We want an antenna positioner for anechoic chambers, sold to university antenna groups and small antenna firms, about 30 a year. A fixed probe looks at the antenna. Our machine turns the antenna about a vertical azimuth axis and about its own horizontal roll axis, so the probe sees the whole sphere. A motorised offset brings the phase centre over the azimuth axis. 

The antenna weighs up to 10 kg, with its centre of gravity 150 mm in front of the mounting face, and is up to 500 mm across. Phase centres lie 100 to 430 mm in front of that face. Azimuth and roll must both turn endlessly. Tenders ask for 12°/s and 150 N m in azimuth, 30°/s and 20 N m in roll, and 20 mm/s and 500 N in offset. The two axes should cross within 0.2 mm and pointing should be true to 0.1°. The roll axis goes 1.0 to 1.3 m above the floor, and nothing may sweep beyond 1.1 m from the azimuth axis. Chamber floors have four M12 anchors on a 540 mm circle and are a few millimetres uneven. The hoist takes 130 kg. If someone hits stop, every axis has to hold.

We need one 50 ohm line to 18 GHz, from an SMA socket at the base, through two of the customer's RF boxes, to the antenna. The boxes ride along near the antenna: a stack 125 wide, 190 long and 120 high, 3 kg, fed with 24 V, with M4 threads underneath on 140 x 104 mm. Include a holder for a standard WR62 horn (flange 33.3 mm square, holes 25.25 x 24.28 mm). The drive cabinet stands outside the chamber and isn't your job. Motors, wiring and any adjustments must be reachable with the machine still bolted down. Aim for €25,000 a machine in parts and labour.

The designer's answer:

**What the brief loads**

1. **The worst case is the slide run fully out.** I estimate 40 kg of slide, mast and head plus the 10 kg antenna, centred about 0.5 m from the azimuth axis. That tilts the main bearing with 50 × 9.81 × 0.5 = 245 N m. The roll bearings see the antenna's 98 N, 221 mm ahead of the front bearing.

**Where the offset goes**

2. **The whole mast slides on the turntable.** Sliding only the roll head would put guides for at least 330 mm of travel at antenna height, where they reflect. Hand-fitted spacers would not be motorised.

3. **Travel is 400 mm, 270 inward and 130 outward.** The mounting face then stands 88.5 to 488.5 mm from the azimuth axis. At the outer end the cable chain's bend and the coaxial loop reach about 990 mm, inside the 1.1 m limit, and the phase centres need no more travel.

4. **There is no counterweight.** Balancing 50 kg at 0.5 m from inside the drum, at 0.27 m, takes 93 kg and breaks the 130 kg limit. Unbalanced, the centre of about 125 kg lies 0.20 m out, while the square of feet ends 0.19 m out. The machine must therefore be anchored. Each M12 anchor passes through a hollow M24 levelling foot, so tightening it does not bend the base plate.

**Turning 50 kg off centre**

5. **A dual-lead worm set drives azimuth.** A direct-drive motor for 150 N m would avoid the gear, but the cost aim rules it out, and it holds nothing when unpowered. The worm gives 180:1 and a right-angle gearhead 5:1, so 12°/s is 1,800 rpm. At an assumed efficiency of 0.35, 150 N m needs 150 / (900 × 0.35) = 0.48 N m from a 1.27 N m servo. The worm's lead angle of 2.9° resists back-driving, and the servo has a brake.

6. **Play is set with shims.** Play of 0.03 mm at the wheel's 112.5 mm pitch radius is 0.015°. Grinding 1 mm off two half shims moves the worm along and removes 0.02 mm. A magnetic ring on the hub reads the true angle. Screwed under the case's floor, its reader would come out only with the base plate off. It therefore rides on a carrier that stands on the base plate and draws out through the case's wall, on the side away from the worm's boss, which hangs 5 mm too low to let it pass.

7. **One crossed roller ring, 160 × 295 × 35, takes all tilt.** The hub's seats for bearing, wheel and encoder are ground in one setting, so they run true to each other.

8. **The gear case is sand-cast iron.** Even without the worm's boss, a solid blank 310 across and 118 high would weigh about 64 kg, most of it chips. Thirty castings a year justify a pattern. The shape gets 1.5° draft from the worm's axis and a single core.

**A slide that hangs over the drum**

9. **The bed is a channel milled from 6061.** The 16 mm floor alone has a second moment of about 61,000 mm⁴; walls 10 wide and 40 high raise it to 260,000. With 365 N standing 345 mm beyond the last bolts, the slope is 365 × 345² / (2 × 69,000 × 260,000) = 0.0012 rad, or 0.07°. Without walls it would be about 0.3°.

10. **Two size 20 rails and a 16 × 5 ball screw move the carriage.** 500 N needs 500 × 0.005 / (2π × 0.9) = 0.44 N m, against 0.64 N m from a 200 W servo. The servo lies back along the bed and drives by a 1:1 belt, so its 115 mm does not lengthen the slide. For transport a stop on the bed's wall shuts the carriage in at the inner end; in use it is parked at the outer end, beyond the carriage's reach. Even the drive's 1,500 N peak, 16 mm up the stop, pulls only 1.3 kN on either of its M4 screws.

**Making the axes cross**

11. **The mast is 125 × 80 × 6 box section in 6063**, in two lengths joined by an inner splice. The antenna's 26 N m bends it by 26,100 × 827 / (69,000 × 4.84 million) = 0.00006 rad, under 0.004°. Stock section serves the cost aim and leaves room for leads inside.

12. **The foot is adjustable.** Extrusion brings twist and bow. Six peel shims take out lean, and slots let the foot turn. With the slide run in, the inner pair is left 0.3 mm thinner than the outer pair, 216 mm away, and the middle pair 0.15 mm. This tips the mast inward by 0.3 / 216 = 0.0014 rad, or 0.08°, about half of what bed and turntable may lean with the slide out. Once the roll axis passes within 0.15 mm of the azimuth axis at both ends of travel, foot and carriage are reamed together for two 6 mm dowels.

**Roll inside a 104 mm barrel**

13. **A hollow strain wave gear drives roll.** A 100-tooth worm wheel of module 1.25 would be 125 mm across, too large for the barrel. With the circular spline turning, the ratio is 101:1, so 30°/s is 505 rpm. A 0.32 N m servo gives 0.32 × 101 × 0.65 = 21 N m. It lies in a channel under the spindle and drives by a 1:1 belt.

14. **Two 71812 bearings carry the stainless spindle, back to back.** Their centres are 32.5 mm apart. The antenna puts 98 × 221 / 32.5 = 666 N on the rear one and 764 N on the front one.

**Signals through endless joints**

15. **A 30-way slip ring sits in the hub's 60 mm bore, with an RF rotary joint beneath it.** They lift out together through the table. A chain feeds the mast, and a second rotary joint serves the roll axis. Motor power and encoder signals enter by different receptacles, so they cannot be swapped. The RF boxes ride on a shelf behind the mast.

**How the pieces are made**

- Sand-cast: gear case.
- Turned: hub, sleeve, spindle, flange and fixture rods; critical seats are ground.
- Milled 6061: turntable, bed, carriage, reader's carrier, transit stop, spindle housing and blocks.
- Sawn box section: both mast lengths.
- Laser-cut, some bent or rolled: skirt, covers, flags, tray, shelf and head cheeks.
- Nylon powder: the lead guard.
- Bought: servos, gears, bearings, rails, screw, belts, chain, slip ring, rotary joints, encoder, sensors and connectors.

**Assembly and service**

1. Bolt bearing and wheel to the hub and lower them into the sealed case.
2. Fit sleeve, shims and worm; set the play; add coupling, gearhead and servo.
3. Fit the encoder's ring, base plate and feet; slide in the reader on its carrier and set its gap with a 0.3 mm plastic strip; anchor the base to the workshop floor so that it cannot tip, then fit the turntable.
4. Dowel on the bed; add rails, screw, carriage and slip ring.
5. Build the foot round the lower mast, set it on its shims and splice on the upper mast.
6. Build the roll head on the bench and screw it between its cheeks.
7. Align the foot, with the mast tipped inward by its shims; ream and dowel it; fit antenna holder and leads.
8. Run the slide in and shut it in with the transit stop. In the chamber, level and anchor the machine, park the stop and close the skirt.

The skirt comes off sideways in three panels, which exposes anchors, azimuth servo, encoder reader and backlash shims. A hatch in the mast reaches the roll servo's plugs. For lifting, the slide is run in behind the transit stop and eye bolts go into three M12 threads in the table.

**Check against the brief**

- 10 kg at 150 mm: to be tested under load.
- 500 mm antenna: met; the mounting face stands 54 mm ahead of the mast.
- Phase centre 100 to 430 mm: met, 88.5 to 488.5 mm.
- Endless azimuth and roll: met, through the slip ring and two RF rotary joints.
- 12°/s, 30°/s and 20 mm/s: met, at 1,800, 505 and 240 motor rpm; the servos' power and torque put their rated speed near 3,000.
- 150 N m: the motor has it, with 0.48 of 1.27 N m used. The wheel's bronze teeth then carry 150 / 0.1125 = 1,333 N, which isn't yet shown to be within their rating; the gear set's maker must confirm it.
- 500 N: met, with 0.44 of 0.64 N m used.
- 20 N m in roll: to be tested; 21 N m leaves almost no margin, and seal and belt drag come off it. If it falls short, a smaller pulley on the servo must make it up; 505 rpm leaves speed to spare.
- Axes crossing within 0.2 mm: set to 0.15 mm at assembly; to be tested.
- Pointing to 0.1°: to be tested. The bed's lean uses 0.07° with the slide out, and the turntable, unsupported beyond its 212 mm hub, bends too and may use up the rest. Counted from the hub's edge, the lean is up to 0.07 × (499 / 345)² = 0.15°, so the foot's shims tip the mast 0.08° inward, which leaves up to 0.07° outward with the slide out and 0.08° inward with it run in. Roll is read at the motor, so belt and reducer errors go unseen. Before release, the lean of bed and turntable must be worked out together, with the bed's own weight, and the reducer's error added. If the total passes 0.1°, the bed must be thicker or the roll spindle needs its own encoder.
- Roll axis height: met, 1,168 mm.
- Sweep within 1.1 m: met, about 990 mm.
- 130 kg: about 115 kg estimated; to be weighed.
- Floor anchors: met; the four feet take M12 on a 540 mm circle and level over about 7 mm.
- Stop holds every axis: brakes on all three servos; to be tested.
- RF to 18 GHz: the joints are rated for it; line loss to be tested.
- RF boxes and WR62 horn: met; the 225 × 160 mm shelf has M4 holes at 140 × 104 mm and a 24 V lead, and the clamp is tapped at 25.25 × 24.28 mm.
- Service while bolted down: met; the azimuth encoder's reader, too, draws out sideways.
- €25,000: not costed; quotes and hours, those of the hand alignment too, have still to be added up. The worm drive, stock mast section and near absence of tooling serve it.

The machine is unsafe unanchored: the transit stop keeps the slide run in until all four anchors are tight, and goes back before any is loosened. With 37 kg (365 N) on the slide, this holds the centre at (50 × 0.5 − 37 × 0.4) / 125 = 0.08 m. The slide has no bellows, and its 500 N can crush fingers: a switch on the chamber's door takes the torque off all three drives and closes their brakes while it stands open. The cabinet's builder wires it to the safety relay, and I hand over no machine without it.

The trade-off I accept: each mast needs patient alignment by hand.

design.py (build123d, millimetres) builds the pieces and their assembly, and ends with product, the parts list, where each made piece names the folder of its shop programs. Its other words: bodies: what moves as one, the first standing still; joins: how the copies of a body hold; joints: a tree, each at 0 in the pose drawn; loops: pins that close a linkage; couples: gears, screws, belts and cables; cables: drawn only; order: each copy with the way it comes from, and how far; show: about six seconds of the product at work; stands: false if it is held, hung or bolted down; mounted: what a wall, door or bench holds; limp: a chain's hinge; carries: the load of its use; yearly: how many are made in a year; spec: the ratings, loads, sizes and flows of such a product; drives: what moves each axis; tools: tool points with their payload; unit: two parts of one bought reducer or screw; tolerances: datums, sizes and fits that matter, by piece. Part 1 of 5:

FILE: design.py
"""Roll-over-azimuth antenna positioner: worm-driven turntable, ball-screw offset slide, box mast and roll head."""
import math
from functools import cache

from build123d import *


UP, DOWN, REAR, FRONT, FAR, NEAR = (0, 0, 1), (0, 0, -1), (1, 0, 0), (-1, 0, 0), (0, 1, 0), (0, -1, 0)
SIDES = (-1, 1)

# Threads and fits
SMA = 6.35  # 1/4-36 UNS, the thread of an SMA bulkhead
PITCH = {3: 0.5, 4: 0.7, 5: 0.8, 6: 1, SMA: 0.706, 8: 1.25, 10: 1.5, 12: 1.75, 16: 1.5, 24: 1.5}
CLEARANCE = {3: 3.4, 4: 4.5, 5: 5.5, 6: 6.6, 8: 9, 10: 11}
COUNTERBORE = {4: 7.5, 5: 9.5, 6: 11, 8: 14.5, 10: 17.5}
CAP_HEAD = {3: 5.5, 4: 7, 5: 8.5, 6: 10, 8: 13, 10: 16}
HEX_KEY = {3: 2.5, 4: 3, 5: 4, 6: 5, 8: 6, 10: 8, 12: 10}
SUNK_HEAD = 2.24  # ISO 10642 head, in diameters
PILOT_PLAY, GROUND_PLAY, LEAD_IN = 0.04, 0.01, 0.5
DOWEL_D, DOWEL_L, DOWEL_SEAT = 6, 20, 5.97
DOWEL_SLOT = (8, 6.02)  # length and width, for a dowel that only clocks its piece
PIN_D, PIN_L, PIN_SEAT, PIN_HOLE = 4, 16, 3.98, 4.02
SPACER_D, SPACER_L = 10, 32
SENSOR_L, SENSOR_W, SENSOR_H, SENSOR_HOLES, SENSOR_GAP = 27, 10, 6, 18, 1.5
WASHER_T, EARTH_LUG_T, EARTH_LUG_L, EARTH_BARREL = 1, 0.8, 15, 5.6
LID_T = 2

# Leads and connectors
POWER, SIGNAL, COAX, THIN_LEAD, SENSOR_LEAD, EARTH, PIN_EARTH = 6, 5, 4, 4, 3, 4, 3
LANES = {"earth": (EARTH, -12.5), "power": (POWER, -7), "encoder": (SIGNAL, -1), "coax": (COAX, 4), "supply": (THIN_LEAD, 8.5), "sensor": (SENSOR_LEAD, 12.5)}  # across the chain
# Receptacles MIL-DTL-5015 shell 20 and MIL-DTL-26482 shell 18: flange, its holes, shell, its length, panel hole
POWER_SHELL, SIGNAL_SHELL, SHELL_FLANGE_T, SHELL_BACK = (38.1, 29.4, 31.75, 19, 29.5), (33.3, 27, 28.6, 12, 26), 2.5, 14
# Round connectors M12 and M8: coupling thread, mounting thread, its pitch, hexagon, the plug's reach
M12_ROUND, M8_ROUND, SOCKET_BACK, SOCKET_NOSE = (12, 16, 1.5, 19, 42), (8, 10, 0.75, 13, 32), 9, 10
SMA_JACK, SMA_PLUG_L, BULKHEAD_IN, BULKHEAD_OUT, ELBOW_DROP, ELBOW_REACH = 8, 24, 20, 10, 13, 14

# Drum; heights are from the floor
DRUM_D, DECK, TABLE_T, TABLE_RIM, TABLE_HOLE, RUNNING_GAP = 600, 190, 10, 3, 82, 3
SKIRT_T, SKIRT_Z, SKIRT_TOP = 2, 5, DECK - TABLE_RIM - RUNNING_GAP
BASE_Z, BASE_T, BASE_HOLE = 10, 10, 40
BASE_D, BASE_TOP = DRUM_D - 2 * SKIRT_T, BASE_Z + BASE_T
ANCHOR_PCD, WINDOW_PCD, WINDOW_D = 540, 444, 120
JACK_D, JACK_BORE, JACK_PAD, JACK_PAD_T, JACK_H = 24, 13, 50, 5, 44  # hollow levelling feet, each round its M12 anchor
LIFT_PCD, LIFT_ANGLES = 540, (-45, 45, 180)  # M12 threads for eye bolts; it is lifted with the slide run in
OUTLET_ANGLE, SKIRT_WINDOW, SKIRT_WINDOW_R = 195, 70, 10
OUTLET_SPAN, SEAM_ANGLE, POST_BOLT_ANGLE = 30, 0.2, 1.6  # the skirt is three panels, so that it comes off sideways
SKIRT_SPAN = (360 - OUTLET_SPAN) / 2
POST_W, POST_T, POST_FACE, POST_TOP = 30, 20, BASE_D / 2 - 0.4, DECK - TABLE_T - 4
BOX_SIDE, BOX_ROOM, BOX_Z, BOX_FACE, BOX_WALL = 90, 76, 122, 316, 6
BOARD_L, BOARD_W, BOARD_T, BOARD_HOLES, STANDOFF_H = 100, 60, 1.6, (90, 50), 10

# Azimuth gear
MODULE, WHEEL_TEETH, WHEEL_FACE, WHEEL_WEB, WHEEL_BORE, PRESSURE_ANGLE, BACKLASH = 1.25, 180, 18, 12, 84, 20, 0.03
WORM_PD, WORM_L, WORM_Z, WORM_SHANK = 25, 40, 86, 21
WHEEL_PD, WHEEL_OD, WORM_LEAD = MODULE * WHEEL_TEETH, MODULE * (WHEEL_TEETH + 4), math.pi * MODULE
WORM_Y, WHEEL_TOP = (WHEEL_PD + WORM_PD) / 2, WORM_Z + WHEEL_FACE / 2
RING_BORE, RING_OD, RING_H, RING_INNER_PCD, RING_OUTER_PCD, RING_SINK = 160, 295, 35, 184, 270, 10.8
HUB_TOP, HUB_FLANGE_T, HUB_PILOT, HUB_PILOT_SEAT, HUB_BORE = DECK - TABLE_T, 10, 100, 3.5, 60
RING_TOP = HUB_TOP - HUB_FLANGE_T
RING_Z = RING_TOP - RING_H
CASE_OD, CASE_ROOM, CASE_TOP, RIB_REACH, RIB_W, DRAFT = 264, 244, RING_Z + 3, 155, 24, 1.5
FLOOR_Z, FLOOR_TOP, BOSS_D, BOSS_END, PAD_W, PAD_T = 54, 67, 68, (-104, 128), 70, 20
HUB_SEAL, SEAL_Z, ENCODER_PAD, WORM_TUNNEL, CABLE_WAY = (80, 100, 10), 56, 190, 33, (40, 22)
SEAL_RAMP_ANGLE = 20  # lead-in for a DIN 3760 lip seal
LUG_ANGLES, LUG_PCD, LUG_T, GATE_FLAT = (15, 165, 255), 286, 12, RIB_REACH - 3
ENCODER_BORE, ENCODER_D, ENCODER_Z, ENCODER_H, ENCODER_FLANGE_T = 76, 110, 42, 10, 2.5
CARRIER_W, CARRIER_NECK, CARRIER_END, CARRIER_SOLE, CARRIER_WAY = 36, 140, 170, 8, (55, 137)  # the encoder reader's carrier, and its way out of the case
TAPER, TAPER_CONE, TAPER_X = (17, 40, 13.25), 12, -66  # 30203
FLOATER, FLOATER_X = (17, 35, 10), 62  # 6003
WORM_JOURNAL = TAPER[0] + 0.01  # ground to m5
WORM_SHOULDER = TAPER_X - TAPER[2] + TAPER_CONE
WORM_NUT_X = WORM_SHOULDER - 2 * TAPER_CONE
SHIM_T, CAP_T, CAP_PCD = 0.5, 8, 57
# The worm has two leads: each mm ground off the backlash shims moves it along its axis and takes 0.02 of play out of the mesh.
SLEEVE_D, SLEEVE_LIP, SLEEVE_FLANGE_T, SLEEVE_ROOM, BACKLASH_SHIM_T = 46, 4, 6, 4, 2.5
SLEEVE_L = TAPER_X + SLEEVE_LIP - BOSS_END[0] + BACKLASH_SHIM_T
COUPLING_X, COUPLING_D, COUPLING_L, COUPLING_HUB, COUPLING_SCREW_R, COUPLING_ROOM = 76, 40, 48, 16, 13.5, 42
KEY_HOLE, KEY_SPOT_D, KEY_SPOT_Y = 8.5, 14, WORM_Y + 25
ADAPTER_T, ADAPTER_H, GEARHEAD_PILOT, GEARHEAD_ELBOW, GEARHEAD_NECK = 10, 92, 40, 78, 58
SLIP_Z, SLIP_D, SLIP_END, SLIP_FLANGE, SLIP_FLANGE_T = 165, 56, 85, 80, 3
JOINT_Z, JOINT_L, JOINT_THREAD, JOINT_NOSE, PLUG_WAY = 68, 30, 12, 14, 11  # RF rotary joint with an M12 x 1 nose; an SMA plug passes its core hole
# The stators of slip ring and rotary joints ride on their rotors; each is only kept from turning, by a tab in a slot.
TAB_W, TAB_REACH, TAB_SLOT = 6, 20, 6.4
LEAD_GUARD_D, LEAD_GUARD_BORE, LEAD_GUARD_TOP, LEAD_GUARD_FOOT, LEAD_GUARD_FOOT_T, LEAD_GUARD_DOOR = 57, 52, SLIP_END - 1.5, 84, 3, 16

# Servos: face, length, flange thickness, pilot, bolt circle, screw, shaft, shaft length
SERVO_400, SERVO_200, SERVO_100 = (60, 135, 7, 50, 70, 5, 14, 30), (60, 115, 7, 50, 70, 5, 14, 30), (40, 109, 5, 30, 46, 4, 8, 25)
SERVO_PLUG = (16, 10, 16)  # plug and socket as one block
# HTD 3M belts and pulleys
BELT_PITCH, BELT_W, PULLEY_TEETH, PULLEY_HUB, PULLEY_RIM, PULLEY_FACE, SHAFT_FLAT = 3, 9, 36, 7.5, 1.2, 10.3, 0.5
PULLEY_R, PULLEY_L = PULLEY_TEETH * BELT_PITCH / (2 * math.pi), PULLEY_HUB + 2 * PULLEY_RIM + PULLEY_FACE
BELT_MID = PULLEY_HUB + PULLEY_RIM + PULLEY_FACE / 2

# Slide; x is from the azimuth axis, z from the top of the drum
BED_START, BED_END, BED_W, BED_T, BED_SINK, TROUGH_START, TROUGH_W, TROUGH_Z = 25, 765, 216, 16, 9, 88, 64, 6
WALL_T, WALL_TOP, DATUM_H, BED_NOTCH = 10, 40, 3, 90  # the side walls stiffen the overhang; datum edges for the near rail and its blocks, and the notch
RAIL_X, RAIL_L, RAIL_GAUGE, RAIL_W, RAIL_H, RAIL_SINK, RAIL_PITCH, RAIL_HOLES = 405, 680, 150, 20, 17.5, 8.5, 60, 12
GUIDE_W, GUIDE_H, GUIDE_BASE, GUIDE_HOLES = 44, 30, 150, (36, 32)
SCREW_Z, SCREW_LEAD, SCREW_START, SCREW_END = 27, 5, 118, 749
TAIL_BEARING, THRUST_BEARING = (10, 26, 8), (12, 28, 8)  # 6000 and 7001
BLOCK_T, BLOCK_W, BLOCK_EAR, BLOCK_HOLES, TAIL_BLOCK_X, TAIL_BLOCK_TOP, STOP_TOP = 22, 100, 34, 84, 98, 44, 58
END_BLOCK_L, END_BLOCK_W, BUFFER_Z, BUFFER_H = 37, 168, 50, 10
END_PLATE_T, END_PLATE_H, END_PLATE_SINK, SLIDE_BELT_C = 12, 70, 5.5, 141
GUARD_W, GUARD_H, GUARD_WALL, GUARD_SINK = 48, 27, 3, 7
TRANSIT_L, TRANSIT_H = 22, 16
CARRIAGE_L, CARRIAGE_W, CARRIAGE_T, CARRIAGE_Z, CARRIAGE_SINK = 240, 220, 12, BED_T + GUIDE_H, 5.5
NUT_BLOCK_L, NUT_BLOCK_W, NUT_BLOCK_TOP, NUT_D, NUT_FLANGE_T = 40, 60, 48, 28, 10
CARRIAGE_TOP = CARRIAGE_Z + CARRIAGE_T
MAST_X, TRAVEL, OVERRUN = 475, (-270, 130), 3
STRIP_START, STRIP_END, STRIP_SIDE, SADDLE_T = 60, 640, 16, 2
FLAG_Z = STRIP_SIDE + SENSOR_H + SENSOR_GAP
LINK_PITCH, LINK_H, LINK_W, LINK_BEND, LINKS, LOWER_RUN, LINKS_ON_TRAY, CHAIN_X, CHAIN_Y, LINK_HOLES = 35, 22, 44, 36, 20, 7, 3, 613, 146, 50
TRAY_X, TRAY_SCREW_Z, TONGUE_L, TONGUE_W = 535, 11.5, 105, 40  # the tray's tongue carries the lower run beyond the bed's end
GRIP_X, GRIP_L, BRACKET_X, MOVING_GRIP_X, BRACKET_SCREW_X = CHAIN_X - 32, 14, 68, 46, 54
JUNCTION_AT, JUNCTION_L, JUNCTION_W, JUNCTION_H, JUNCTION_WALL, JUNCTION_INLET, JUNCTION_INLET_Z = (440, 152), 80, 70, 48, 6, 28, 24
TERMINAL_L, TERMINAL_W, TERMINAL_H, TERMINAL_EAR = 56, 12, 18, 4
# Bent angles: width, foot, upright, thickness
TRAY, CHAIN_BRACKET, SLIDE_FLAG, ROLL_FLAG = (460, 80, 20, 3), (64, 128, 50, 5), (26, 16, 35, 2), (12, 26, 45, 2)
CHAIN_TOP = TRAY[3] + LINK_H + LINK_PITCH / math.tan(math.radians(LINK_BEND / 2))

# Mast; x is from its centre, z from the top of the foot plate
FOOT_W, FOOT_T = 160, 8
# The foot turns in slots and leans on peel shims, which take out the mast's twist and bow
FOOT_SLOT, FOOT_SHIM_D, FOOT_SHIM_T, FOOT_WASHER_T, FOOT_DOWEL_L = (10, CLEARANCE[6]), 22, 1, 1.6, 16
MAST_Z, FOOT_DOWEL_DEPTH = CARRIAGE_TOP + FOOT_SHIM_T + FOOT_T, FOOT_DOWEL_L - FOOT_T - FOOT_SHIM_T
MAST_W, MAST_D, MAST_WALL, MAST_R, SEAM_Z, SEAM_V = 125, 80, 6, 2, 376 - MAST_Z, 1.5
FOOT_H, FOOT_CHEEK_T, FOOT_SINK, INLET_D, INLET_Z = 88, 12, 6, 34, 55
FOOT_FLARE, FOOT_BLEND = [(108, 0), (108, 8), (82, 40), (MAST_W / 2 + FOOT_CHEEK_T, FOOT_H)], 70
SPLICE_Z, SPLICE_L, SPLICE_WALL, SPLICE_PLAY = 274, 96, 10, 0.6
SHELF_L, SHELF_W, SHELF_T, SHELF_TOP = 225, 160, 8, 450 - MAST_Z
SUPPORT_L, SUPPORT_W, SUPPORT_H, SUPPORT_TIP, SUPPORT_T, SUPPORT_TAB, SUPPORT_TAB_H, SUPPORT_RELIEF, SUPPORT_HEEL = 180, 76, 52, 20, 3, 62, 47, 9, 16
MODULE_W, CONVERTER_X, CONVERTER_H, AMPLIFIER_X, AMPLIFIER_H, MODULE_FOOT, TIE_X = 124, (12, 177), 62, (4, 179), 54, 2, 100
END_COVER_L, AMPLIFIER_LID, CLIP_AT = 16, 14, (42, -45)
GROMMET_AT, GROMMET_HOLE = (32, 392), 22
HATCH_Z, HATCH, HATCH_R, HATCH_LAP, MAST_GRIP_Z = 742, (84, 80), 8, 10, 670  # in the far wall, under the roll servo's plugs

# Roll head; x is from its front face, z from the roll axis
ROLL_Z, HEAD_L, BARREL_D, HEAD_W, HEAD_BOTTOM, HEAD_BLEND, HEAD_FLAT = 978, 230, 104, 90, -68, 12, 3
HOUSING_L, TONGUE_Z, CHANNEL_W, CHANNEL_Z = 80, -84, 46, -44
MAST_TOP = ROLL_Z + TONGUE_Z - MAST_Z
CHEEK_T, CHEEK_BOTTOM, CHEEK_TIP, CHEEK_ROW = (HEAD_W - MAST_D) / 2, -116, (180, -70), -76
COVER_T, DRIVE_PLATE_T, REAR_CAP_T, REAR_CHAMFER, TAIL_X, TAIL_T = 2, 12, 8, 3, 153, 12
COVER_GAP, COVER_WRAP, COVER_END, TAIL_TOP = 0.5, 216, HEAD_L - REAR_CAP_T, HEAD_BOTTOM + TAIL_T
ROLL_BEARING, ROLL_BEARING_X, ROLL_SPACER_L, ROLL_SEAL = (60, 78, 10), 12, 22.5, (65, 80, 8)  # 71812
DRIVE_SPIGOT = ROLL_BEARING[1] - GROUND_PLAY  # it centres the reducer on the spindle's bearings
SPINDLE_NUT_X, SPINDLE_NUT_L, SPINDLE_PITCH = ROLL_BEARING_X + 2 * ROLL_BEARING[2] + ROLL_SPACER_L, 8, 1.5
NECK_L, SPINDLE_BORE, SPINDLE_WALL = 44, 47, 8
# Strain wave gear 17 without an output bearing: its circular spline rides on the spindle, and is free along the flexspline's teeth.
WAVE_BODY, WAVE_FLANGE_T, WAVE_OUT, WAVE_IN, WAVE_PILOT, WAVE_TEETH_D = 64, 7, 20, 35.5, 31, 43.4  # its bolt circles vary with the make
WAVE_X = HOUSING_L + DRIVE_PLATE_T + WAVE_FLANGE_T
SPINDLE_END = WAVE_X - WAVE_OUT
SPINDLE_FLOOR, TUBE_D, TUBE_FLANGE_T = SPINDLE_END - SPINDLE_WALL, 17, 3
ROLL_BELT_C, ROLL_MOTOR_X, MOTOR_PLATE_T = 66, HOUSING_L + DRIVE_PLATE_T + SPACER_L, 5
ROLL_PULLEY_X = ROLL_MOTOR_X + MOTOR_PLATE_T + 1
TUBE_END, STAY_T, STAY_TOP, ROLL_SENSOR_X, ROLL_SENSOR_Z, BULKHEAD_AT = 156, 8, -10, 175, TAIL_TOP + 3, (211, -36)
ROLL_FLAG_EYE, ROLL_FLAG_HOLE = 20, JOINT_THREAD + 0.3
JOINT_X = TUBE_END + ROLL_FLAG[3]
STAY_X = JOINT_X + JOINT_L - STAY_T / 2
FLANGE_D, FLANGE_T, FLANGE_BORE, FLANGE_PCDS = 120, 10, 20, (70, 100)
FIXTURE_D, FIXTURE_T, ROD_D, ROD_L, ROD_THREAD, ROD_GRID = 84, 10, 11, 74, 12, (42, 30)
CLAMP_W, CLAMP_H, CLAMP_T, CLAMP_SINK = 58, 48, 22, 12
WR62, WR62_FLANGE, WR62_FLANGE_T, WR62_HOLES = (15.8, 7.9), 33.3, 5, (25.25, 24.28)  # WR62 guide and its square flange UBR140
HORN_L, HORN_THROAT, HORN_MOUTH = 266, 40, (54, 40)
CLAMP_Z = FIXTURE_T + ROD_L
CLAMP_FACE = CLAMP_Z + CLAMP_T

# Turned pieces: outside and inside, each as (diameter, from, to) along the axis
HUB = ([(ENCODER_BORE - GROUND_PLAY, ENCODER_Z, ENCODER_Z + ENCODER_H), (HUB_SEAL[0], ENCODER_Z + ENCODER_H, WHEEL_TOP - WHEEL_WEB),
        (WHEEL_BORE - GROUND_PLAY, WHEEL_TOP - WHEEL_WEB, WHEEL_TOP), (120, WHEEL_TOP, RING_TOP - 12), (RING_BORE, RING_TOP - 12, RING_TOP),
        (212, RING_TOP, HUB_TOP), (HUB_PILOT - 0.15, HUB_TOP, HUB_TOP + 3)], [(HUB_BORE, ENCODER_Z, SLIP_Z), (SLIP_FLANGE, SLIP_Z, SLIP_Z + 4), (88, SLIP_Z + 4, HUB_TOP + 3)])
HUB_SEATS = HUB[0][:5:2]  # of encoder ring, worm wheel and main bearing; ground in one setting
SEAL_RAMP_D, _, SEAL_RAMP_Z = HUB_SEATS[0]
SEAL_RAMP_TOP = SEAL_RAMP_Z + (HUB_SEAL[0] - SEAL_RAMP_D) / 2 / math.tan(math.radians(SEAL_RAMP_ANGLE))
WHEEL = ([(WHEEL_OD, -WHEEL_FACE / 2, WHEEL_FACE / 2)],
         [(196, -WHEEL_FACE / 2, WHEEL_FACE / 2 - WHEEL_WEB), (WHEEL_BORE, WHEEL_FACE / 2 - WHEEL_WEB, WHEEL_FACE / 2)])
WORM = ([(15, WORM_NUT_X - 8, WORM_NUT_X), (13.4, WORM_NUT_X, WORM_NUT_X + 2), (WORM_JOURNAL, WORM_NUT_X + 2, WORM_SHOULDER),
         (WORM_SHANK, WORM_SHOULDER, -WORM_L / 2), (WORM_PD + 2 * MODULE, -WORM_L / 2, WORM_L / 2), (WORM_SHANK, WORM_L / 2, FLOATER_X),
         (WORM_JOURNAL, FLOATER_X, COUPLING_X - 3), (14, COUPLING_X - 3, COUPLING_X + 16)], [])
WORM_SLEEVE = ([(SLEEVE_D - 0.02, -SLEEVE_L, 0), (BOSS_D, 0, SLEEVE_FLANGE_T)], [(WORM_TUNNEL, -SLEEVE_L, SLEEVE_LIP - SLEEVE_L), (TAPER[1], SLEEVE_LIP - SLEEVE_L, SLEEVE_FLANGE_T)])
CAP_REACH = SLEEVE_L - SLEEVE_LIP - 2 * TAPER[2] + SLEEVE_FLANGE_T + SHIM_T
WORM_CAP = ([(TAPER[1] - PILOT_PLAY, -CAP_REACH, 0), (BOSS_D, 0, CAP_T)], [(33, -CAP_REACH, 0)])
SPINDLE = ([(ROLL_SEAL[0], -NECK_L, ROLL_BEARING_X), (ROLL_BEARING[0], ROLL_BEARING_X, SPINDLE_NUT_X - 1), (57.6, SPINDLE_NUT_X - 1, SPINDLE_NUT_X + 2),
            (ROLL_BEARING[0], SPINDLE_NUT_X + 2, SPINDLE_NUT_X + 10), (54, SPINDLE_NUT_X + 10, SPINDLE_END)],
           [(SPINDLE_BORE, -NECK_L, SPINDLE_FLOOR), (TUBE_D, SPINDLE_FLOOR, SPINDLE_END - 2), (WAVE_PILOT, SPINDLE_END - 2, SPINDLE_END)])
SPINDLE_NUT = ([(66, 0, 1.5), (71, 1.5, SPINDLE_NUT_L)], [(ROLL_BEARING[0], 0, SPINDLE_NUT_L)])
OUTER_SPACER = ([(ROLL_BEARING[1] - 0.1, 0, ROLL_SPACER_L)], [(72.5, 0, ROLL_SPACER_L)])
INNER_SPACER = ([(65.5, 0, ROLL_SPACER_L)], [(ROLL_BEARING[0] + 0.1, 0, ROLL_SPACER_L)])
COAX_TUBE = ([(32, SPINDLE_FLOOR - TUBE_FLANGE_T, SPINDLE_FLOOR), (TUBE_D - PILOT_PLAY, SPINDLE_FLOOR, TUBE_END)],
             [(PLUG_WAY, SPINDLE_FLOOR - TUBE_FLANGE_T, TUBE_END - 15), (JOINT_THREAD, TUBE_END - 15, TUBE_END)])
ROLL_FLANGE = ([(SPINDLE_BORE - PILOT_PLAY, -FLANGE_T - 4, -FLANGE_T), (FLANGE_D, -FLANGE_T, 0)], [(FLANGE_BORE, -FLANGE_T - 4, 0)])
FIXTURE_BASE = ([(FLANGE_BORE - PILOT_PLAY, -3, 0), (FIXTURE_D, 0, FIXTURE_T)], [])
FIXTURE_ROD = ([(ROD_D, 0, ROD_L)], [])


# Places. A place on a face has its z pointing out of that face.
def spot(point, way=UP, x=None):
    return Plane(origin=point, z_dir=way, x_dir=x or (FAR if abs(way[0]) == 1 else REAR)).location


def ring(at, pcd, angles):
    return [at * Pos(pcd / 2 * math.cos(math.radians(a)), pcd / 2 * math.sin(math.radians(a))) for a in angles]


def evenly(count, first=0):
    return [first + 360 * k / count for k in range(count)]


def grid(at, along, across):
    return [at * Pos(x, y) for x in sorted({-along / 2, along / 2}) for y in sorted({-across / 2, across / 2})]


def radial(radius, angle, z):
    return Rot(0, 0, angle) * spot((radius, 0, z), REAR)


def aimed(at, target):
    """The same place, with its x toward the target."""
    return spot(at.position, Plane(at).z_dir, tuple(target.position - at.position))


def raised(spots, by):
    return [at * Pos(0, 0, by) for at in spots]


def flipped(spots):
    return [at * Rot(180, 0, 0) for at in spots]


def within(frame, spots):
    return [frame * at for at in spots]


def both_sides(points, width, sides=SIDES):
    return [spot((x, side * width / 2, z), (0, side, 0)) for side in sides for x, z in points]


# Frames of the links and units
OUTLET = Rot(0, 0, OUTLET_ANGLE)
BOX = OUTLET * Pos(0, 0, BOX_Z)
SKIRT_PANELS = [OUTLET * Rot(0, 0, side * (OUTLET_SPAN + SKIRT_SPAN) / 2) for side in SIDES]
POSTS = [OUTLET * Rot(0, 0, angle) for angle in (-OUTLET_SPAN / 2, OUTLET_SPAN / 2, 180)]
BOARD = Pos(-215, 55, BASE_TOP + STANDOFF_H) * Rot(0, 0, 90)
WORM_AXIS = spot((0, WORM_Y, WORM_Z), REAR, NEAR)
GEARHEAD = Pos(BOSS_END[1] + ADAPTER_T, WORM_Y, WORM_Z)
GEARHEAD_INPUT = spot((GEARHEAD_ELBOW, -GEARHEAD_NECK, 0), FAR, FRONT)
READER = Rot(0, 0, 285)  # away from the worm's boss, which would bar the reader's way out
AZIMUTH_SENSOR = Pos(BOSS_END[1] - PAD_T / 2, WORM_Y + 10, RING_Z) * Rot(0, 0, 90)
SLIDE = Pos(0, 0, DECK)
SCREW_AXIS = spot((0, 0, SCREW_Z), REAR)
SLIDE_MOTOR = spot((BED_END, -SLIDE_BELT_C, SCREW_Z), REAR, NEAR)
LIMIT_OFFSET = OVERRUN + SLIDE_FLAG[0] / 2  # the flag's edge trips a limit past the end of travel, and before the buffer
SLIDE_SENSORS = [Pos(MAST_X + s, -(BED_W + STRIP_SIDE) / 2, STRIP_SIDE) for s in (TRAVEL[0] - LIMIT_OFFSET, 0, TRAVEL[1] + LIMIT_OFFSET)]
GUARD = spot((BED_END + END_PLATE_T, -SLIDE_BELT_C / 2, SCREW_Z), REAR)
CARRIAGE = Pos(MAST_X, 0, DECK)
MAST = Pos(MAST_X, 0, DECK + MAST_Z)
SHELF = MAST * Pos(MAST_W / 2, 0, SHELF_TOP)
HEAD = Pos(MAST_X - MAST_W / 2, 0, DECK + ROLL_Z)
ROLL_AXIS = spot((0, 0, 0), REAR)
ROLL_MOTOR = spot((ROLL_MOTOR_X, 0, -ROLL_BELT_C), REAR, NEAR)
FLANGE = HEAD * spot((-NECK_L - FLANGE_T, 0, 0), FRONT, NEAR)
CABLE_GRIP = SLIDE * Pos(GRIP_X, CHAIN_Y, TRAY[3])
MOVING_GRIP = CARRIAGE * Pos(MOVING_GRIP_X, CHAIN_Y, CHAIN_TOP) * Rot(0, 180, 0)
MAST_GRIP = spot((0, MAST_D / 2 - MAST_WALL, MAST_GRIP_Z), NEAR, UP)
HATCH_SEAT = spot((0, MAST_D / 2, HATCH_Z), FAR)
JUNCTION = SLIDE * Pos(*JUNCTION_AT, TRAY[3])
COUPLING = WORM_AXIS * Pos(0, 0, COUPLING_X) * Rot(0, 0, 90)
END_LINK_X = CHAIN_X + (2 * LOWER_RUN + 180 / LINK_BEND - LINKS - 0.5) * LINK_PITCH - MAST_X

# Hole patterns, each on the face that is tapped
CASE_FEET = ring(spot((0, 0, BASE_TOP), DOWN), 276, evenly(6))
RING_BOLTS = ring(Pos(0, 0, RING_Z), RING_OUTER_PCD, evenly(12))
HUB_BOLTS = ring(Pos(0, 0, RING_TOP), RING_INNER_PCD, evenly(12))
*WHEEL_BOLTS, WHEEL_DOWEL = ring(spot((0, 0, WHEEL_TOP), DOWN), 102, evenly(6) + [30])
TABLE_BOLTS = ring(Pos(0, 0, HUB_TOP), 136, evenly(8, 22.5))
ENCODER_BOLTS = ring(spot((0, 0, ENCODER_Z), DOWN), (HUB_BORE + ENCODER_BORE) / 2, evenly(4))
SLIP_BOLTS = ring(Pos(0, 0, SLIP_Z), 70, evenly(4, 45))
CAP_BOLTS = ring(Pos(), CAP_PCD, evenly(4, 45))
CAP_SEAT, ADAPTER_SEAT = spot((BOSS_END[0], WORM_Y, WORM_Z), FRONT), spot((BOSS_END[1], WORM_Y, WORM_Z), REAR)
SLEEVE_SEAT = CAP_SEAT * Pos(0, 0, BACKLASH_SHIM_T)
COUPLING_SCREWS = [spot((COUPLING_SCREW_R, 4.5, z), FAR) for z in (COUPLING_HUB / 2, COUPLING_L - COUPLING_HUB / 2)]
KEY_SPOT = spot((COUPLING_X + COUPLING_HUB / 2, KEY_SPOT_Y, WORM_Z - COUPLING_SCREW_R), FAR)
ADAPTER_BOLTS, GEARHEAD_BOLTS = grid(Pos(), 42, 76), ring(Pos(), 52, evenly(4, 45))
READER_BOLTS = grid(Pos(ENCODER_D / 2 + 17, 0, ENCODER_Z), 0, 28)
CARRIER_BOLTS = grid(Pos(CARRIER_END - 10, 0, BASE_TOP), 0, 22)
SENSOR_BOLTS = grid(Pos(), SENSOR_HOLES, 0)
LEAD_GUARD_BOLTS = grid(Pos(0, 0, BASE_TOP), 0, LEAD_GUARD_FOOT - 12)
LEVELLERS = ring(Pos(0, 0, BASE_TOP), ANCHOR_PCD, evenly(4, 60))
LIFT_POINTS = ring(SLIDE, LIFT_PCD, LIFT_ANGLES)
BOARD_BOLTS = grid(Pos(), *BOARD_HOLES)
POST_SOLES = grid(spot((POST_FACE - POST_T / 2, 0, BASE_TOP), DOWN), 0, 16)
POST_BOLT_Z, BOX_BOLT_ANGLE, BOX_BOLT_Z = POST_TOP - 10, 7.4, 39
BASE_EARTHS = [OUTLET * Pos(x, y, BASE_TOP) * Rot(0, 0, turn) for x, y, turn in ((212, 34, 0), (196, 34, 180), (212, 52, 0))]
TABLE_EARTHS, MAST_EARTH = [Pos(8, y, DECK) * Rot(0, 0, 90) for y in (-85, 75)], spot((0, MAST_D / 2 + FOOT_CHEEK_T, 14), FAR)
GREASE_POINT = spot((0, WORM_Y + BOSS_D / 2, WORM_Z), FAR)
BOX_BOLTS = flipped([radial(DRUM_D / 2, a * BOX_BOLT_ANGLE, b * BOX_BOLT_Z) for a in SIDES for b in SIDES])
POWER_INLET, SIGNAL_INLET, RF_SOCKET, EARTH_STUD = (spot((BOX_FACE, y, z), REAR) for y, z in ((17, 17), (-19, -19), (-25, 25), (25, -25)))
SHELL_BOLTS = [at for inlet, shell in ((POWER_INLET, POWER_SHELL), (SIGNAL_INLET, SIGNAL_SHELL)) for at in grid(inlet, shell[1], shell[1])]
HOME_PIN = [spot((math.hypot(AZIMUTH_SENSOR.position.X, AZIMUTH_SENSOR.position.Y), 0, HUB_TOP), DOWN)]
BED_BOLTS = [Pos(x, side * y) for x, y in ((44, 60), (80, 46), (140, 46), (200, 46), (260, 46)) for side in SIDES]
BED_DOWELS = [Pos(170, 46), Pos(230, -46)]
TRANSIT_BOLTS = grid(Pos(), TRANSIT_L / 2, 0)
TRANSIT_SHUT, TRANSIT_PARKED = [Pos(x, (BED_W - WALL_T) / 2, WALL_TOP) for x in (MAST_X + TRAVEL[0] + (CARRIAGE_L + TRANSIT_L) / 2 + 1, BED_END - TRANSIT_L / 2 - 1)]
RAIL_BOLTS = [Pos((k - (RAIL_HOLES - 1) / 2) * RAIL_PITCH, 0) for k in range(RAIL_HOLES)]
RAILS = grid(Pos(RAIL_X, 0, BED_T), 0, RAIL_GAUGE)
GUIDES = grid(Pos(0, 0, BED_T), GUIDE_BASE, RAIL_GAUGE)
GUIDE_BOLTS = [at for guide in GUIDES for at in grid(guide * Pos(0, 0, GUIDE_H), *GUIDE_HOLES)]
BLOCK_BOLTS = grid(Pos(BLOCK_T / 2, 0, BED_T), 0, BLOCK_HOLES)
BEARING_BLOCKS = [Pos(TAIL_BLOCK_X, 0), Pos(BED_END - BLOCK_T, 0)]
END_BLOCK_BOLTS = [Pos(BED_START + END_BLOCK_L / 2, y, BED_T) for y in (-74, -45, 45, 74)]
END_PLATE_BOLTS = [spot((BED_END, y, BED_T / 2), REAR) for y in (-90, -55, 55, 90)]
THRUST_BOLTS, GUARD_BOLTS = grid(SCREW_AXIS, 44, 0), grid(Pos(), 64, 0)
NUT_BOLTS = ring(Pos(), 38, (0, 45, 135, 180, 225, 315))
NUT_SEAT = spot((NUT_BLOCK_L / 2, 0, SCREW_Z), REAR)
NUT_BLOCK_BOLTS = grid(Pos(0, 0, NUT_BLOCK_TOP), 24, 46)
STRIP_BOLTS = both_sides([(x, STRIP_SIDE / 2) for x in (100, 295, 490, 595)], BED_W, [-1])
TRAY_HOLES, FLAG_HOLES, BRACKET_HOLES = (-200, -40, 80, 205), (-7, 7), (20, 40)
TRAY_BOLTS = both_sides([(TRAY_X + x, TRAY_SCREW_Z) for x in TRAY_HOLES], BED_W, [1])
FLAG_BOLTS = both_sides([(x, CARRIAGE_Z + CARRIAGE_T / 2) for x in FLAG_HOLES], CARRIAGE_W, [-1])
BRACKET_BOLTS = both_sides([(BRACKET_SCREW_X, CHAIN_TOP + CHAIN_BRACKET[3] - MAST_Z - z) for z in BRACKET_HOLES], MAST_D + 2 * FOOT_CHEEK_T, [1])
GRIP_BOLTS = grid(spot((0, 0, 0), DOWN), 0, LINK_HOLES)
JUNCTION_BOLTS, JUNCTION_LID_BOLTS = grid(spot((0, 0, 0), DOWN), 44, 0), grid(Pos(0, 0, JUNCTION_H), JUNCTION_L - 8, JUNCTION_W - 8)
TERMINAL_BOLTS, JUNCTION_ENTRY = grid(Pos(0, 0, JUNCTION_WALL), 0, TERMINAL_L - 7), spot((-JUNCTION_L / 2, 0, JUNCTION_INLET_Z), FRONT)
JUNCTION_SOCKETS = {lead: spot((JUNCTION_L / 2, y, z), REAR) for lead, y, z in (("power", -18, 16), ("encoder", 8, 16), ("coax", -14, 37), ("supply", 3, 37), ("sensor", 20, 37))}
ROUND_SOCKETS = {"power": ("Power", M12_ROUND), "encoder": ("Panel", M12_ROUND), "supply": ("Sensor", M8_ROUND), "sensor": ("Sensor", M8_ROUND)}
HATCH_BOLTS = grid(Pos(), HATCH[0] + HATCH_LAP, HATCH[1] + HATCH_LAP)
FOOT_BOLTS = [Pos(x, side * 68, CARRIAGE_TOP) for x in (-108, 0, 108) for side in SIDES]
FOOT_SLOTS = [aimed(at, Pos()) * Rot(0, 0, 90) for at in raised(FOOT_BOLTS, -CARRIAGE_TOP)]
FOOT_DOWELS = grid(Pos(0, 0, CARRIAGE_TOP), CARRIAGE_L - 20, 0)  # reamed in foot and carriage together once the mast is aligned; blind over the ball screw, and a push fit that spares the guides
FOOT_ROWS = [(side * 38, z) for side in SIDES for z in (12, 26, 50, 64, 78)]
CHEEK_SOLES = {side: [spot((x, side * (MAST_D + FOOT_CHEEK_T) / 2, 0), DOWN) for x in (-85, -20, 20, 85)] for side in SIDES}
WEB_BOLTS = grid(spot((MAST_W / 2, 0, 48), REAR), 40, 40)
WEB_SOLES = grid(spot(((MAST_W + FOOT_CHEEK_T) / 2, 0, 0), DOWN), 0, 44)
WEBS = [Rot(0, 0, 0), Rot(0, 0, 180)]
SOLE_BOLTS = CHEEK_SOLES[-1] + CHEEK_SOLES[1] + [web * at for web in WEBS for at in WEB_SOLES]
LOWER_SPLICE_BOLTS = [web * at for web in WEBS for at in grid(spot((MAST_W / 2, 0, SEAM_Z - 19), REAR), 36, 16)]
UPPER_SPLICE_BOLTS = [web * at for web in WEBS for at in grid(spot((MAST_W / 2, 0, SEAM_Z + 11), REAR), 36, 0)] + both_sides([(-38, SEAM_Z + 24), (-38, SEAM_Z + 50)], MAST_D)
SUPPORT_BOLTS = grid(spot((0, 0, -SHELF_T - 26), REAR), 36, 24)
SHELF_BOLTS = grid(spot((90, 0, -SHELF_T), DOWN), 116, 36)
CLIP_BOLT = [spot((CLIP_AT[0], -SUPPORT_W / 2, CLIP_AT[1]), NEAR, FRONT)]
MODULE_BOLTS = grid(spot((sum(CONVERTER_X) / 2, 0, 0), DOWN), 140, 104)
CHEEK_TO_MAST = [(x, z) for x in (22, 95) for z in (-92, -108)]
CHEEK_TO_HOUSING, CHEEK_TO_PLATE, CHEEK_TO_WEDGE = [(22, CHEEK_ROW)], [(HOUSING_L + DRIVE_PLATE_T / 2, CHEEK_ROW)], [(160, CHEEK_ROW)]
COVER_HOLES = [(HOUSING_L + DRIVE_PLATE_T / 2, z) for z in (-41, -53)]
DRIVE_PLATE_BOLTS = ring(spot((HOUSING_L, 0, 0), REAR), 88, (-45, 15, 75, 105, 165, 225))
WAVE_BOLTS = ring(spot((WAVE_X - WAVE_FLANGE_T, 0, 0), REAR), 74, evenly(12))
OUTPUT_BOLTS = ring(spot((SPINDLE_END, 0, 0), FRONT), 40, evenly(12))
INPUT_BOLTS = ring(Pos(), 25.5, evenly(6))
TUBE_BOLTS = ring(spot((0, 0, SPINDLE_FLOOR), DOWN), 25, evenly(3))
NUT_LOCK = spot((0, ROLL_BEARING[0] / 2 + 5, 4.75), FAR)
SPACER_BOLTS = grid(spot((HOUSING_L + DRIVE_PLATE_T, 0, -62), REAR), 64, 0)
TAIL_BOLTS = grid(Pos(162, 0, HEAD_BOTTOM), 0, 32)
STAY_BOLTS = grid(spot((STAY_X + STAY_T / 2, 0, TAIL_TOP), DOWN), 0, 18)
REAR_CAP_BOLTS = grid(spot((COVER_END, 0, HEAD_BOTTOM + 7), REAR), 50, 0)
FLANGE_BOLTS = ring(Pos(0, 0, -FLANGE_T), 56, evenly(6, 15))
FIXTURE_BOLTS = ring(Pos(), FLANGE_PCDS[0], evenly(4))
FLANGE_PIN, FIXTURE_PIN = ring(Pos(0, 0, -FLANGE_T), 56, [105]), ring(Pos(), FLANGE_PCDS[0], [45])  # they keep the roll zero, and let each piece on one way only
RODS, HORN_BOLTS = grid(Pos(0, 0, FIXTURE_T), *ROD_GRID), grid(Pos(), *WR62_HOLES)


def panel_holes(span):
    """(angle, height) of a skirt panel's screws: a row into the base plate, then one into each post."""
    reach, count = span / 2 - 6, 2 if span == OUTLET_SPAN else 4
    return [(reach * (2 * k / (count - 1) - 1), BASE_Z + BASE_T / 2) for k in range(count)] + [(side * (span / 2 - POST_BOLT_ANGLE), POST_BOLT_Z) for side in SIDES]


def panel_bolts(span):
    return [radial(BASE_D / 2, angle, z) for angle, z in panel_holes(span)]


def servo_bolts(servo):
    return ring(Pos(), servo[4], evenly(4 if servo[0] > 40 else 2, 45))


# Features; each works on the part that is being built.
STANDING, HANGING = (Align.CENTER, Align.CENTER, Align.MIN), (Align.CENTER, Align.CENTER, Align.MAX)


def block(x0, x1, width, z0, z1, y=0, mode=Mode.ADD):
    with Locations(((x0 + x1) / 2, y, z0)):
        Box(x1 - x0, width, z1 - z0, align=STANDING, mode=mode)


def pad(at, length, width, radius, height, mode=Mode.ADD, taper=0):
    with BuildSketch(Plane(at), mode=Mode.PRIVATE) as outline:
        RectangleRounded(length, width, radius)
    extrude(outline.sketch, height, mode=mode, taper=taper)


def slots(spots, length, width, depth):
    for at in spots:
        with BuildSketch(Plane(at), mode=Mode.PRIVATE) as outline:
            SlotOverall(length, width)
        extrude(outline.sketch, -depth, mode=Mode.SUBTRACT)


def prism(plane, corners, length, mode=Mode.ADD):
    extrude(Face(Wire.make_polygon([plane.from_local_coords(c) for c in corners])), length, dir=plane.z_dir, mode=mode)


def mirrored(half):
    return half + [(-a, b) for a, b in reversed(half)]


def boss(spots, d, height):
    with Locations(*spots):
        Cylinder(d / 2, height, align=STANDING)


def hexagon(z, flats, height, mode=Mode.ADD):
    prism(Plane.XY.offset(z), [tuple(at.position)[:2] for at in ring(Pos(), flats / math.cos(math.pi / 6), evenly(6))], height, mode)


def drilled(spots, d, depth, above=0):
    with Locations(*raised(spots, above)):
        Cylinder(d / 2, depth + above, align=HANGING, mode=Mode.SUBTRACT)


def coned(spots, d, mouth):
    with Locations(*spots):
        Cone(d / 2, mouth / 2, (mouth - d) / 2, align=HANGING, mode=Mode.SUBTRACT)


def seat(at, d, depth):
    drilled([at], d, depth)
    coned([at], d, d + 2 * LEAD_IN)


def dowelled(spots, depth):
    """A reamed hole for the first dowel, and for the second a slot that points at it, so that their distance may scatter."""
    first, second = spots
    drilled([first], DOWEL_D, depth)
    slots([aimed(second, first)], *DOWEL_SLOT, depth)


def tapped(spots, m, depth, above=0):
    """A blind thread; its core hole goes three pitches further."""
    drilled(spots, m, depth, above)
    drilled(spots, m - PITCH[m], depth + 3 * PITCH[m])


def cleared(spots, m, thickness):
    """Clearance holes through what lies on the tapped face."""
    drilled(raised(spots, thickness), CLEARANCE[m], thickness)


def counterbored(spots, m, thickness, sink):
    cleared(spots, m, thickness)
    drilled(raised(spots, thickness), COUNTERBORE[m], sink)


def countersunk(spots, m, thickness):
    cleared(spots, m, thickness)
    coned(raised(spots, thickness), CLEARANCE[m], SUNK_HEAD * m)


def revolved(corners, at=Pos(), mode=Mode.ADD):
    plane = Plane(at)
    revolve(Face(Wire.make_polygon([plane.from_local_coords((r, 0, z)) for r, z in corners])), Axis(plane.origin, plane.z_dir), mode=mode)


def contour(steps, outside=True, lead=LEAD_IN):
    """(r, z) along a row of diameters, with a chamfer on each edge that stands out."""
    sense, points = 1 if outside else -1, []
    for k, (d, z0, z1) in enumerate(steps):
        rises = [sense * (d - steps[n][0]) / 2 if 0 <= n < len(steps) else lead for n in (k - 1, k + 1)]
        points += [(d / 2 - sense * lead, z0), (d / 2, z0 + lead)] if rises[0] >= lead else [(d / 2, z0)]
        points += [(d / 2, z1 - lead), (d / 2 - sense * lead, z1)] if rises[1] >= lead else [(d / 2, z1)]
    return [p for k, p in enumerate(points) if k == 0 or p != points[k - 1]]


def turned(outside, inside=(), at=Pos(), lead=LEAD_IN):
    bore = contour(inside, False, lead) if inside else [(0, outside[0][1]), (0, outside[-1][2])]
    if bore[-1][1] < outside[-1][2]:  # a blind bore
        bore = bore[:-2] + [(inside[-1][0] / 2, inside[-1][2]), (0, inside[-1][2]), (0, outside[-1][2])]
    revolved(contour(outside, True, lead) + bore[::-1], at)


def waist(barrel=BARREL_D):
    """The angle by which the barrel runs on below its middle, and the height at which the flat sides begin."""
    reach = barrel / 2 + HEAD_BLEND
    undercut = math.acos((HEAD_W / 2 + HEAD_BLEND) / math.hypot(reach, HEAD_FLAT)) - math.atan2(HEAD_FLAT, reach)
    return undercut, -reach * math.sin(undercut) - HEAD_FLAT * math.cos(undercut)


def keyhole(x, length, inset=0.0, barrel=BARREL_D):
    """The head's section: the barrel, blended into a flat-sided block."""
    undercut, waist_z = waist(barrel)
    r, half, blend = barrel / 2 - inset, HEAD_W / 2 - inset, HEAD_BLEND + inset
    shoulder = (r * math.cos(undercut), -r * math.sin(undercut))
    neck = (half + blend * (1 - math.cos(undercut)), waist_z + blend * math.sin(undercut))
    with BuildSketch(Plane.YZ.offset(x), mode=Mode.PRIVATE) as outline:
        with BuildLine():
            Polyline((-half, waist_z), (-half, HEAD_BOTTOM), (half, HEAD_BOTTOM), (half, waist_z))
            for side in SIDES:
                TangentArc((side * half, waist_z), (side * neck[0], neck[1]), tangent=(0, 1))
                Line((side * neck[0], neck[1]), (side * shoulder[0], shoulder[1]))
            ThreePointArc(shoulder, (0, r), (-shoulder[0], shoulder[1]))
        make_face()
    return extrude(outline.sketch, length, dir=REAR, mode=Mode.PRIVATE)


def folded(plane, corners, t, width):
    """A strip along the middle line through corners, bent with an inside radius of one thickness."""
    with BuildSketch(plane, mode=Mode.PRIVATE) as section:
        with BuildLine() as middle:
            FilletPolyline(*corners, radius=1.5 * t)
        trace(middle.line, line_width=t)
    extrude(section.sketch, width / 2, dir=plane.z_dir, both=True)


def bent_angle(size, foot_holes, upright_holes):
    """An angle with its heel on the x axis; holes are (x, distance from the heel, diameter)."""
    width, foot, upright, t = size
    with BuildPart() as angle:
        folded(Plane.YZ, [(foot, t / 2), (t / 2, t / 2), (t / 2, upright)], t, width)
        for x, y, d in foot_holes:
            drilled([Pos(x, y, t)], d, t)
        for x, z, d in upright_holes:
            drilled([spot((x, t, z), FAR)], d, t)
    return angle.part


# Base and azimuth drive
def make_base_plate():
    top = Pos(0, 0, BASE_TOP)
    with BuildPart() as plate:
        boss([Pos(0, 0, BASE_Z)], BASE_D, BASE_T)
        drilled([top], BASE_HOLE, BASE_T)
        drilled(ring(top, WINDOW_PCD, evenly(4, 173)[1:] + evenly(4, 209)[1:]), WINDOW_D, BASE_T)
        drilled(LEVELLERS, JACK_D, BASE_T)  # M24 x 1.5
        countersunk(CASE_FEET, 8, BASE_T)
        drilled(within(OUTLET, LEAD_GUARD_BOLTS) + within(READER, CARRIER_BOLTS), 5, BASE_T)
        drilled(raised(within(BOARD, BOARD_BOLTS), -STANDOFF_H), 3, BASE_T)
        drilled(BASE_EARTHS, 5, BASE_T)
        countersunk([post * at for post in POSTS for at in POST_SOLES], 6, BASE_T)
        tapped(within(OUTLET, panel_bolts(OUTLET_SPAN)[:-2]) + [panel * at for panel in SKIRT_PANELS for at in panel_bolts(SKIRT_SPAN)[:-2]], 5, 10)
    return plate.part


def case_body(stock=0):
    """The gear case's outside, drafted both ways from the worm's axis; stock lies on the faces that are machined."""
    low, high = BASE_TOP - stock - WORM_Z, CASE_TOP + stock - WORM_Z
    parting = Pos(0, 0, WORM_Z)
    with BuildPart() as body:
        with BuildSketch(Plane(parting), mode=Mode.PRIVATE) as ribbed:
            Circle(CASE_OD / 2)
            with PolarLocations(RIB_REACH - 20, 12):
                RectangleRounded(40, RIB_W, 8)
            fillet([v for v in ribbed.vertices() if math.hypot(v.X, v.Y) < CASE_OD / 2 + 1], 5)
        for height, pad_height in ((low, WORM_Z - RING_Z), (high, RING_Z + stock - WORM_Z)):
            extrude(ribbed.sketch, height, taper=DRAFT)
            pad(parting * Pos(BOSS_END[1] + 1.5 - PAD_T / 2, WORM_Y), PAD_T + 3, PAD_W, 3, pad_height, taper=DRAFT)
        for angle in LUG_ANGLES:  # clamping lugs
            for side in SIDES:
                pad(parting * Rot(0, 0, angle) * Pos(LUG_PCD / 2 - 6, 0), 30, 20, 8, side * LUG_T / 2, taper=DRAFT)
        revolved([(0, BOSS_END[0] - 3), (BOSS_D / 2, BOSS_END[0] - 2), (BOSS_D / 2, BOSS_END[1] - 5), (0, BOSS_END[1] - 5)], WORM_AXIS)
    return body.part


def case_room(beyond):
    """The gear room above the floor and the encoder room below it, as one core that runs on beyond both ends."""
    r, hole, pad_r = CASE_ROOM / 2, HUB_SEAL[0] / 2 + 3, ENCODER_D / 2 + 32
    with BuildPart() as room:
        with BuildSketch(Plane.XZ) as section:
            Polygon((0, BASE_TOP - beyond), (r, BASE_TOP - beyond), (r, FLOOR_Z + 4), (pad_r + 4, FLOOR_Z + 4), (pad_r - 2, FLOOR_Z - 2), (hole, FLOOR_Z - 2),
                    (hole, FLOOR_TOP), (r, FLOOR_TOP), (r, CASE_TOP + beyond), (0, CASE_TOP + beyond), align=None)
            fillet(section.vertices().group_by(Axis.X)[-1].sort_by(Axis.Y)[1:3], 4)
        revolve(axis=Axis.Z)
    return room.part

def make_gear_case():
    body, room = case_body(), case_room(1)
    with BuildPart() as case:
        add(body)
        add(room, mode=Mode.SUBTRACT)
        drilled([Pos(0, 0, FLOOR_Z)], ENCODER_PAD, 3)
        block(BOSS_END[1], BOSS_END[1] + 4, PAD_W + 2, BASE_TOP, CASE_TOP, WORM_Y, Mode.SUBTRACT)
        drilled(raised([CAP_SEAT], 4), BOSS_D + 2, 4)
        block(-RIB_W / 2, RIB_W / 2, 4, WORM_Z - 10, CASE_TOP, -GATE_FLAT - 2, Mode.SUBTRACT)  # the gate is milled off here
        drilled(ring(Pos(0, 0, WORM_Z + LUG_T / 2), LUG_PCD, LUG_ANGLES), CLEARANCE[5], LUG_T)
        seat(Pos(0, 0, CASE_TOP), RING_OD, CASE_TOP - RING_Z)
        seat(Pos(0, 0, FLOOR_TOP), HUB_SEAL[1], FLOOR_TOP - SEAL_Z)
        drilled([Pos(0, 0, SEAL_Z)], HUB_SEAL[1] - 6, SEAL_Z - FLOOR_Z)
        drilled([ADAPTER_SEAT], WORM_TUNNEL, BOSS_END[1] - BOSS_END[0])
        seat(CAP_SEAT, SLEEVE_D, SLEEVE_L - BACKLASH_SHIM_T + SLEEVE_ROOM)
        drilled([ADAPTER_SEAT], FLOATER[1], BOSS_END[1] - FLOATER_X + 2)
        seat(ADAPTER_SEAT, COUPLING_ROOM, BOSS_END[1] - COUPLING_X + 2)
        drilled(raised(within(COUPLING, COUPLING_SCREWS), 4), KEY_HOLE, 0, above=PAD_W / 2)  # in line with the coupling's clamp screws
        drilled([KEY_SPOT], KEY_SPOT_D, 0, above=BOSS_D / 2)  # spot face on the round boss
        pad(OUTLET * Pos(CASE_ROOM / 2, 0, BASE_TOP), 30, CABLE_WAY[0], 1, CABLE_WAY[1], Mode.SUBTRACT)  # cable way
        # The encoder's reader draws out here on its carrier; a strip of 0.3 laid over its face sets the gap, and is pulled out above it.
        pad(READER * Pos(sum(CARRIER_WAY) / 2, 0, BASE_TOP), CARRIER_WAY[1] - CARRIER_WAY[0], CABLE_WAY[0], 1, FLOOR_Z + 5 - BASE_TOP, Mode.SUBTRACT)
        drilled([GREASE_POINT], 6, BOSS_D / 2)
        tapped(RING_BOLTS, 10, 19)
        tapped(CASE_FEET, 8, 18)
        tapped(within(CAP_SEAT, CAP_BOLTS), 5, 17)
        tapped(within(ADAPTER_SEAT, ADAPTER_BOLTS), 6, 12)
        tapped(within(AZIMUTH_SENSOR, SENSOR_BOLTS), 3, 5)
    return case.part


def make_hub():
    with BuildPart() as hub:
        turned(*HUB)
        revolved([(SEAL_RAMP_D / 2, SEAL_RAMP_Z), (HUB_SEAL[0] / 2, SEAL_RAMP_Z), (HUB_SEAL[0] / 2, SEAL_RAMP_TOP)], mode=Mode.SUBTRACT)  # the hub goes in against the seal's lip
        countersunk(HUB_BOLTS, 10, HUB_FLANGE_T)
        drilled(TABLE_BOLTS, 8, HUB_FLANGE_T + 12)
        tapped(within(OUTLET, SLIP_BOLTS), 4, 9)
        tapped(WHEEL_BOLTS, 8, 16)
        tapped(ENCODER_BOLTS, 3, 9)
        drilled([WHEEL_DOWEL], DOWEL_SEAT, DOWEL_L / 2)
    return hub.part


def make_worm_sleeve():
    with BuildPart() as sleeve:
        turned(*WORM_SLEEVE)
        cleared(CAP_BOLTS, 5, SLEEVE_FLANGE_T)
    return sleeve.part


def make_backlash_shim():  # a half ring, so that it comes out with the worm in place
    with BuildPart() as shim:
        boss([Pos()], BOSS_D, BACKLASH_SHIM_T)
        drilled([Pos(0, 0, BACKLASH_SHIM_T)], SLEEVE_D + 1, BACKLASH_SHIM_T)
        block(-BOSS_D, 0.5, BOSS_D, 0, BACKLASH_SHIM_T, mode=Mode.SUBTRACT)
        cleared(CAP_BOLTS, 5, BACKLASH_SHIM_T)
    return shim.part


def make_worm_cap():
    with BuildPart() as cap:
        turned(*WORM_CAP)
        cleared(CAP_BOLTS, 5, CAP_T)
    return cap.part


def make_gearhead_plate():
    with BuildPart() as plate:
        pad(Pos(), PAD_W, ADAPTER_H, 5, ADAPTER_T)
        turned([(COUPLING_ROOM - PILOT_PLAY, -3, 1)])
        drilled([Pos(0, 0, ADAPTER_T)], 34, ADAPTER_T + 3)
        seat(Pos(0, 0, ADAPTER_T), GEARHEAD_PILOT, 3.5)
        cleared(ADAPTER_BOLTS, 6, ADAPTER_T)
        counterbored(flipped(raised(GEARHEAD_BOLTS, ADAPTER_T)), 5, ADAPTER_T, 5.5)
    return plate.part


def make_lead_guard():  # it stands between the fixed leads and the turning hub, and takes the slip ring's tab
    with BuildPart() as guard:
        turned([(LEAD_GUARD_FOOT, BASE_TOP, BASE_TOP + LEAD_GUARD_FOOT_T), (LEAD_GUARD_D, BASE_TOP + LEAD_GUARD_FOOT_T, LEAD_GUARD_TOP)], [(LEAD_GUARD_BORE, BASE_TOP, LEAD_GUARD_TOP)])
        pad(spot((0, 0, BASE_TOP), REAR), CABLE_WAY[0], 2 * LEAD_GUARD_DOOR, 4, LEAD_GUARD_FOOT, Mode.SUBTRACT)
        block(-LEAD_GUARD_D, 0, TAB_SLOT, SLIP_END - 12, SLIP_END, mode=Mode.SUBTRACT)
        cleared(LEAD_GUARD_BOLTS, 5, LEAD_GUARD_FOOT_T)
    return guard.part


def make_reader_carrier():  # its slots let the reader's gap be set
    with BuildPart() as carrier:
        block(ENCODER_D / 2 + 2, CARRIER_END, CARRIER_W, BASE_TOP, BASE_TOP + CARRIER_SOLE)
        block(ENCODER_D / 2 + 2, CARRIER_NECK, CARRIER_W, BASE_TOP, ENCODER_Z)
        slots(raised(CARRIER_BOLTS, CARRIER_SOLE), CLEARANCE[5] + 2, CLEARANCE[5], CARRIER_SOLE)
        tapped(READER_BOLTS, 3, 10)
    return carrier.part


def skirt_panel(span):
    start = Rot(0, 0, (SEAM_ANGLE - span) / 2) * Pos((DRUM_D - SKIRT_T) / 2, 0, SKIRT_Z) * Plane.XZ.location
    with BuildSketch(Plane(start), mode=Mode.PRIVATE) as section:
        Rectangle(SKIRT_T, SKIRT_TOP - SKIRT_Z, align=(Align.CENTER, Align.MIN))
    revolve(section.sketch, Axis.Z, span - SEAM_ANGLE)
    drilled(panel_bolts(span), CLEARANCE[5], 1, above=2 * SKIRT_T)


def make_skirt_panel():
    with BuildPart() as panel:
        skirt_panel(SKIRT_SPAN)
    return panel.part


def make_outlet_panel():
    with BuildPart() as panel:
        skirt_panel(OUTLET_SPAN)
        pad(radial(DRUM_D / 2 + 1, 0, BOX_Z), SKIRT_WINDOW, SKIRT_WINDOW, SKIRT_WINDOW_R, -8, Mode.SUBTRACT)
        drilled(within(Pos(0, 0, BOX_Z), BOX_BOLTS), CLEARANCE[4], 1, above=2 * SKIRT_T)
    return panel.part


def make_skirt_post():
    with BuildPart() as post:
        block(POST_FACE - POST_T, POST_FACE, POST_W, BASE_TOP, POST_TOP)
        tapped(POST_SOLES, 6, 13)
        tapped([radial(BASE_D / 2, side * POST_BOLT_ANGLE, POST_BOLT_Z) for side in SIDES], 5, 11)
    return post.part


def make_connector_box():
    with BuildPart() as box:
        block(DRUM_D / 2 - 5, BOX_FACE, BOX_SIDE, -BOX_SIDE / 2, BOX_SIDE / 2)
        drilled([Pos(0, 0, BOX_SIDE / 2) * Rot(0, 0, 180)], DRUM_D, BOX_SIDE)
        pad(spot((BOX_FACE - BOX_WALL, 0, 0), REAR), BOX_ROOM, BOX_ROOM, 9, -30, Mode.SUBTRACT)
        drilled([POWER_INLET], POWER_SHELL[4], BOX_WALL)
        drilled([SIGNAL_INLET], SIGNAL_SHELL[4], BOX_WALL)
        drilled(SHELL_BOLTS, 3, BOX_WALL)
        drilled([EARTH_STUD], 5, BOX_WALL)
        drilled([RF_SOCKET], SMA, BOX_WALL)
        tapped(BOX_BOLTS, 4, 10, above=1)
    return box.part
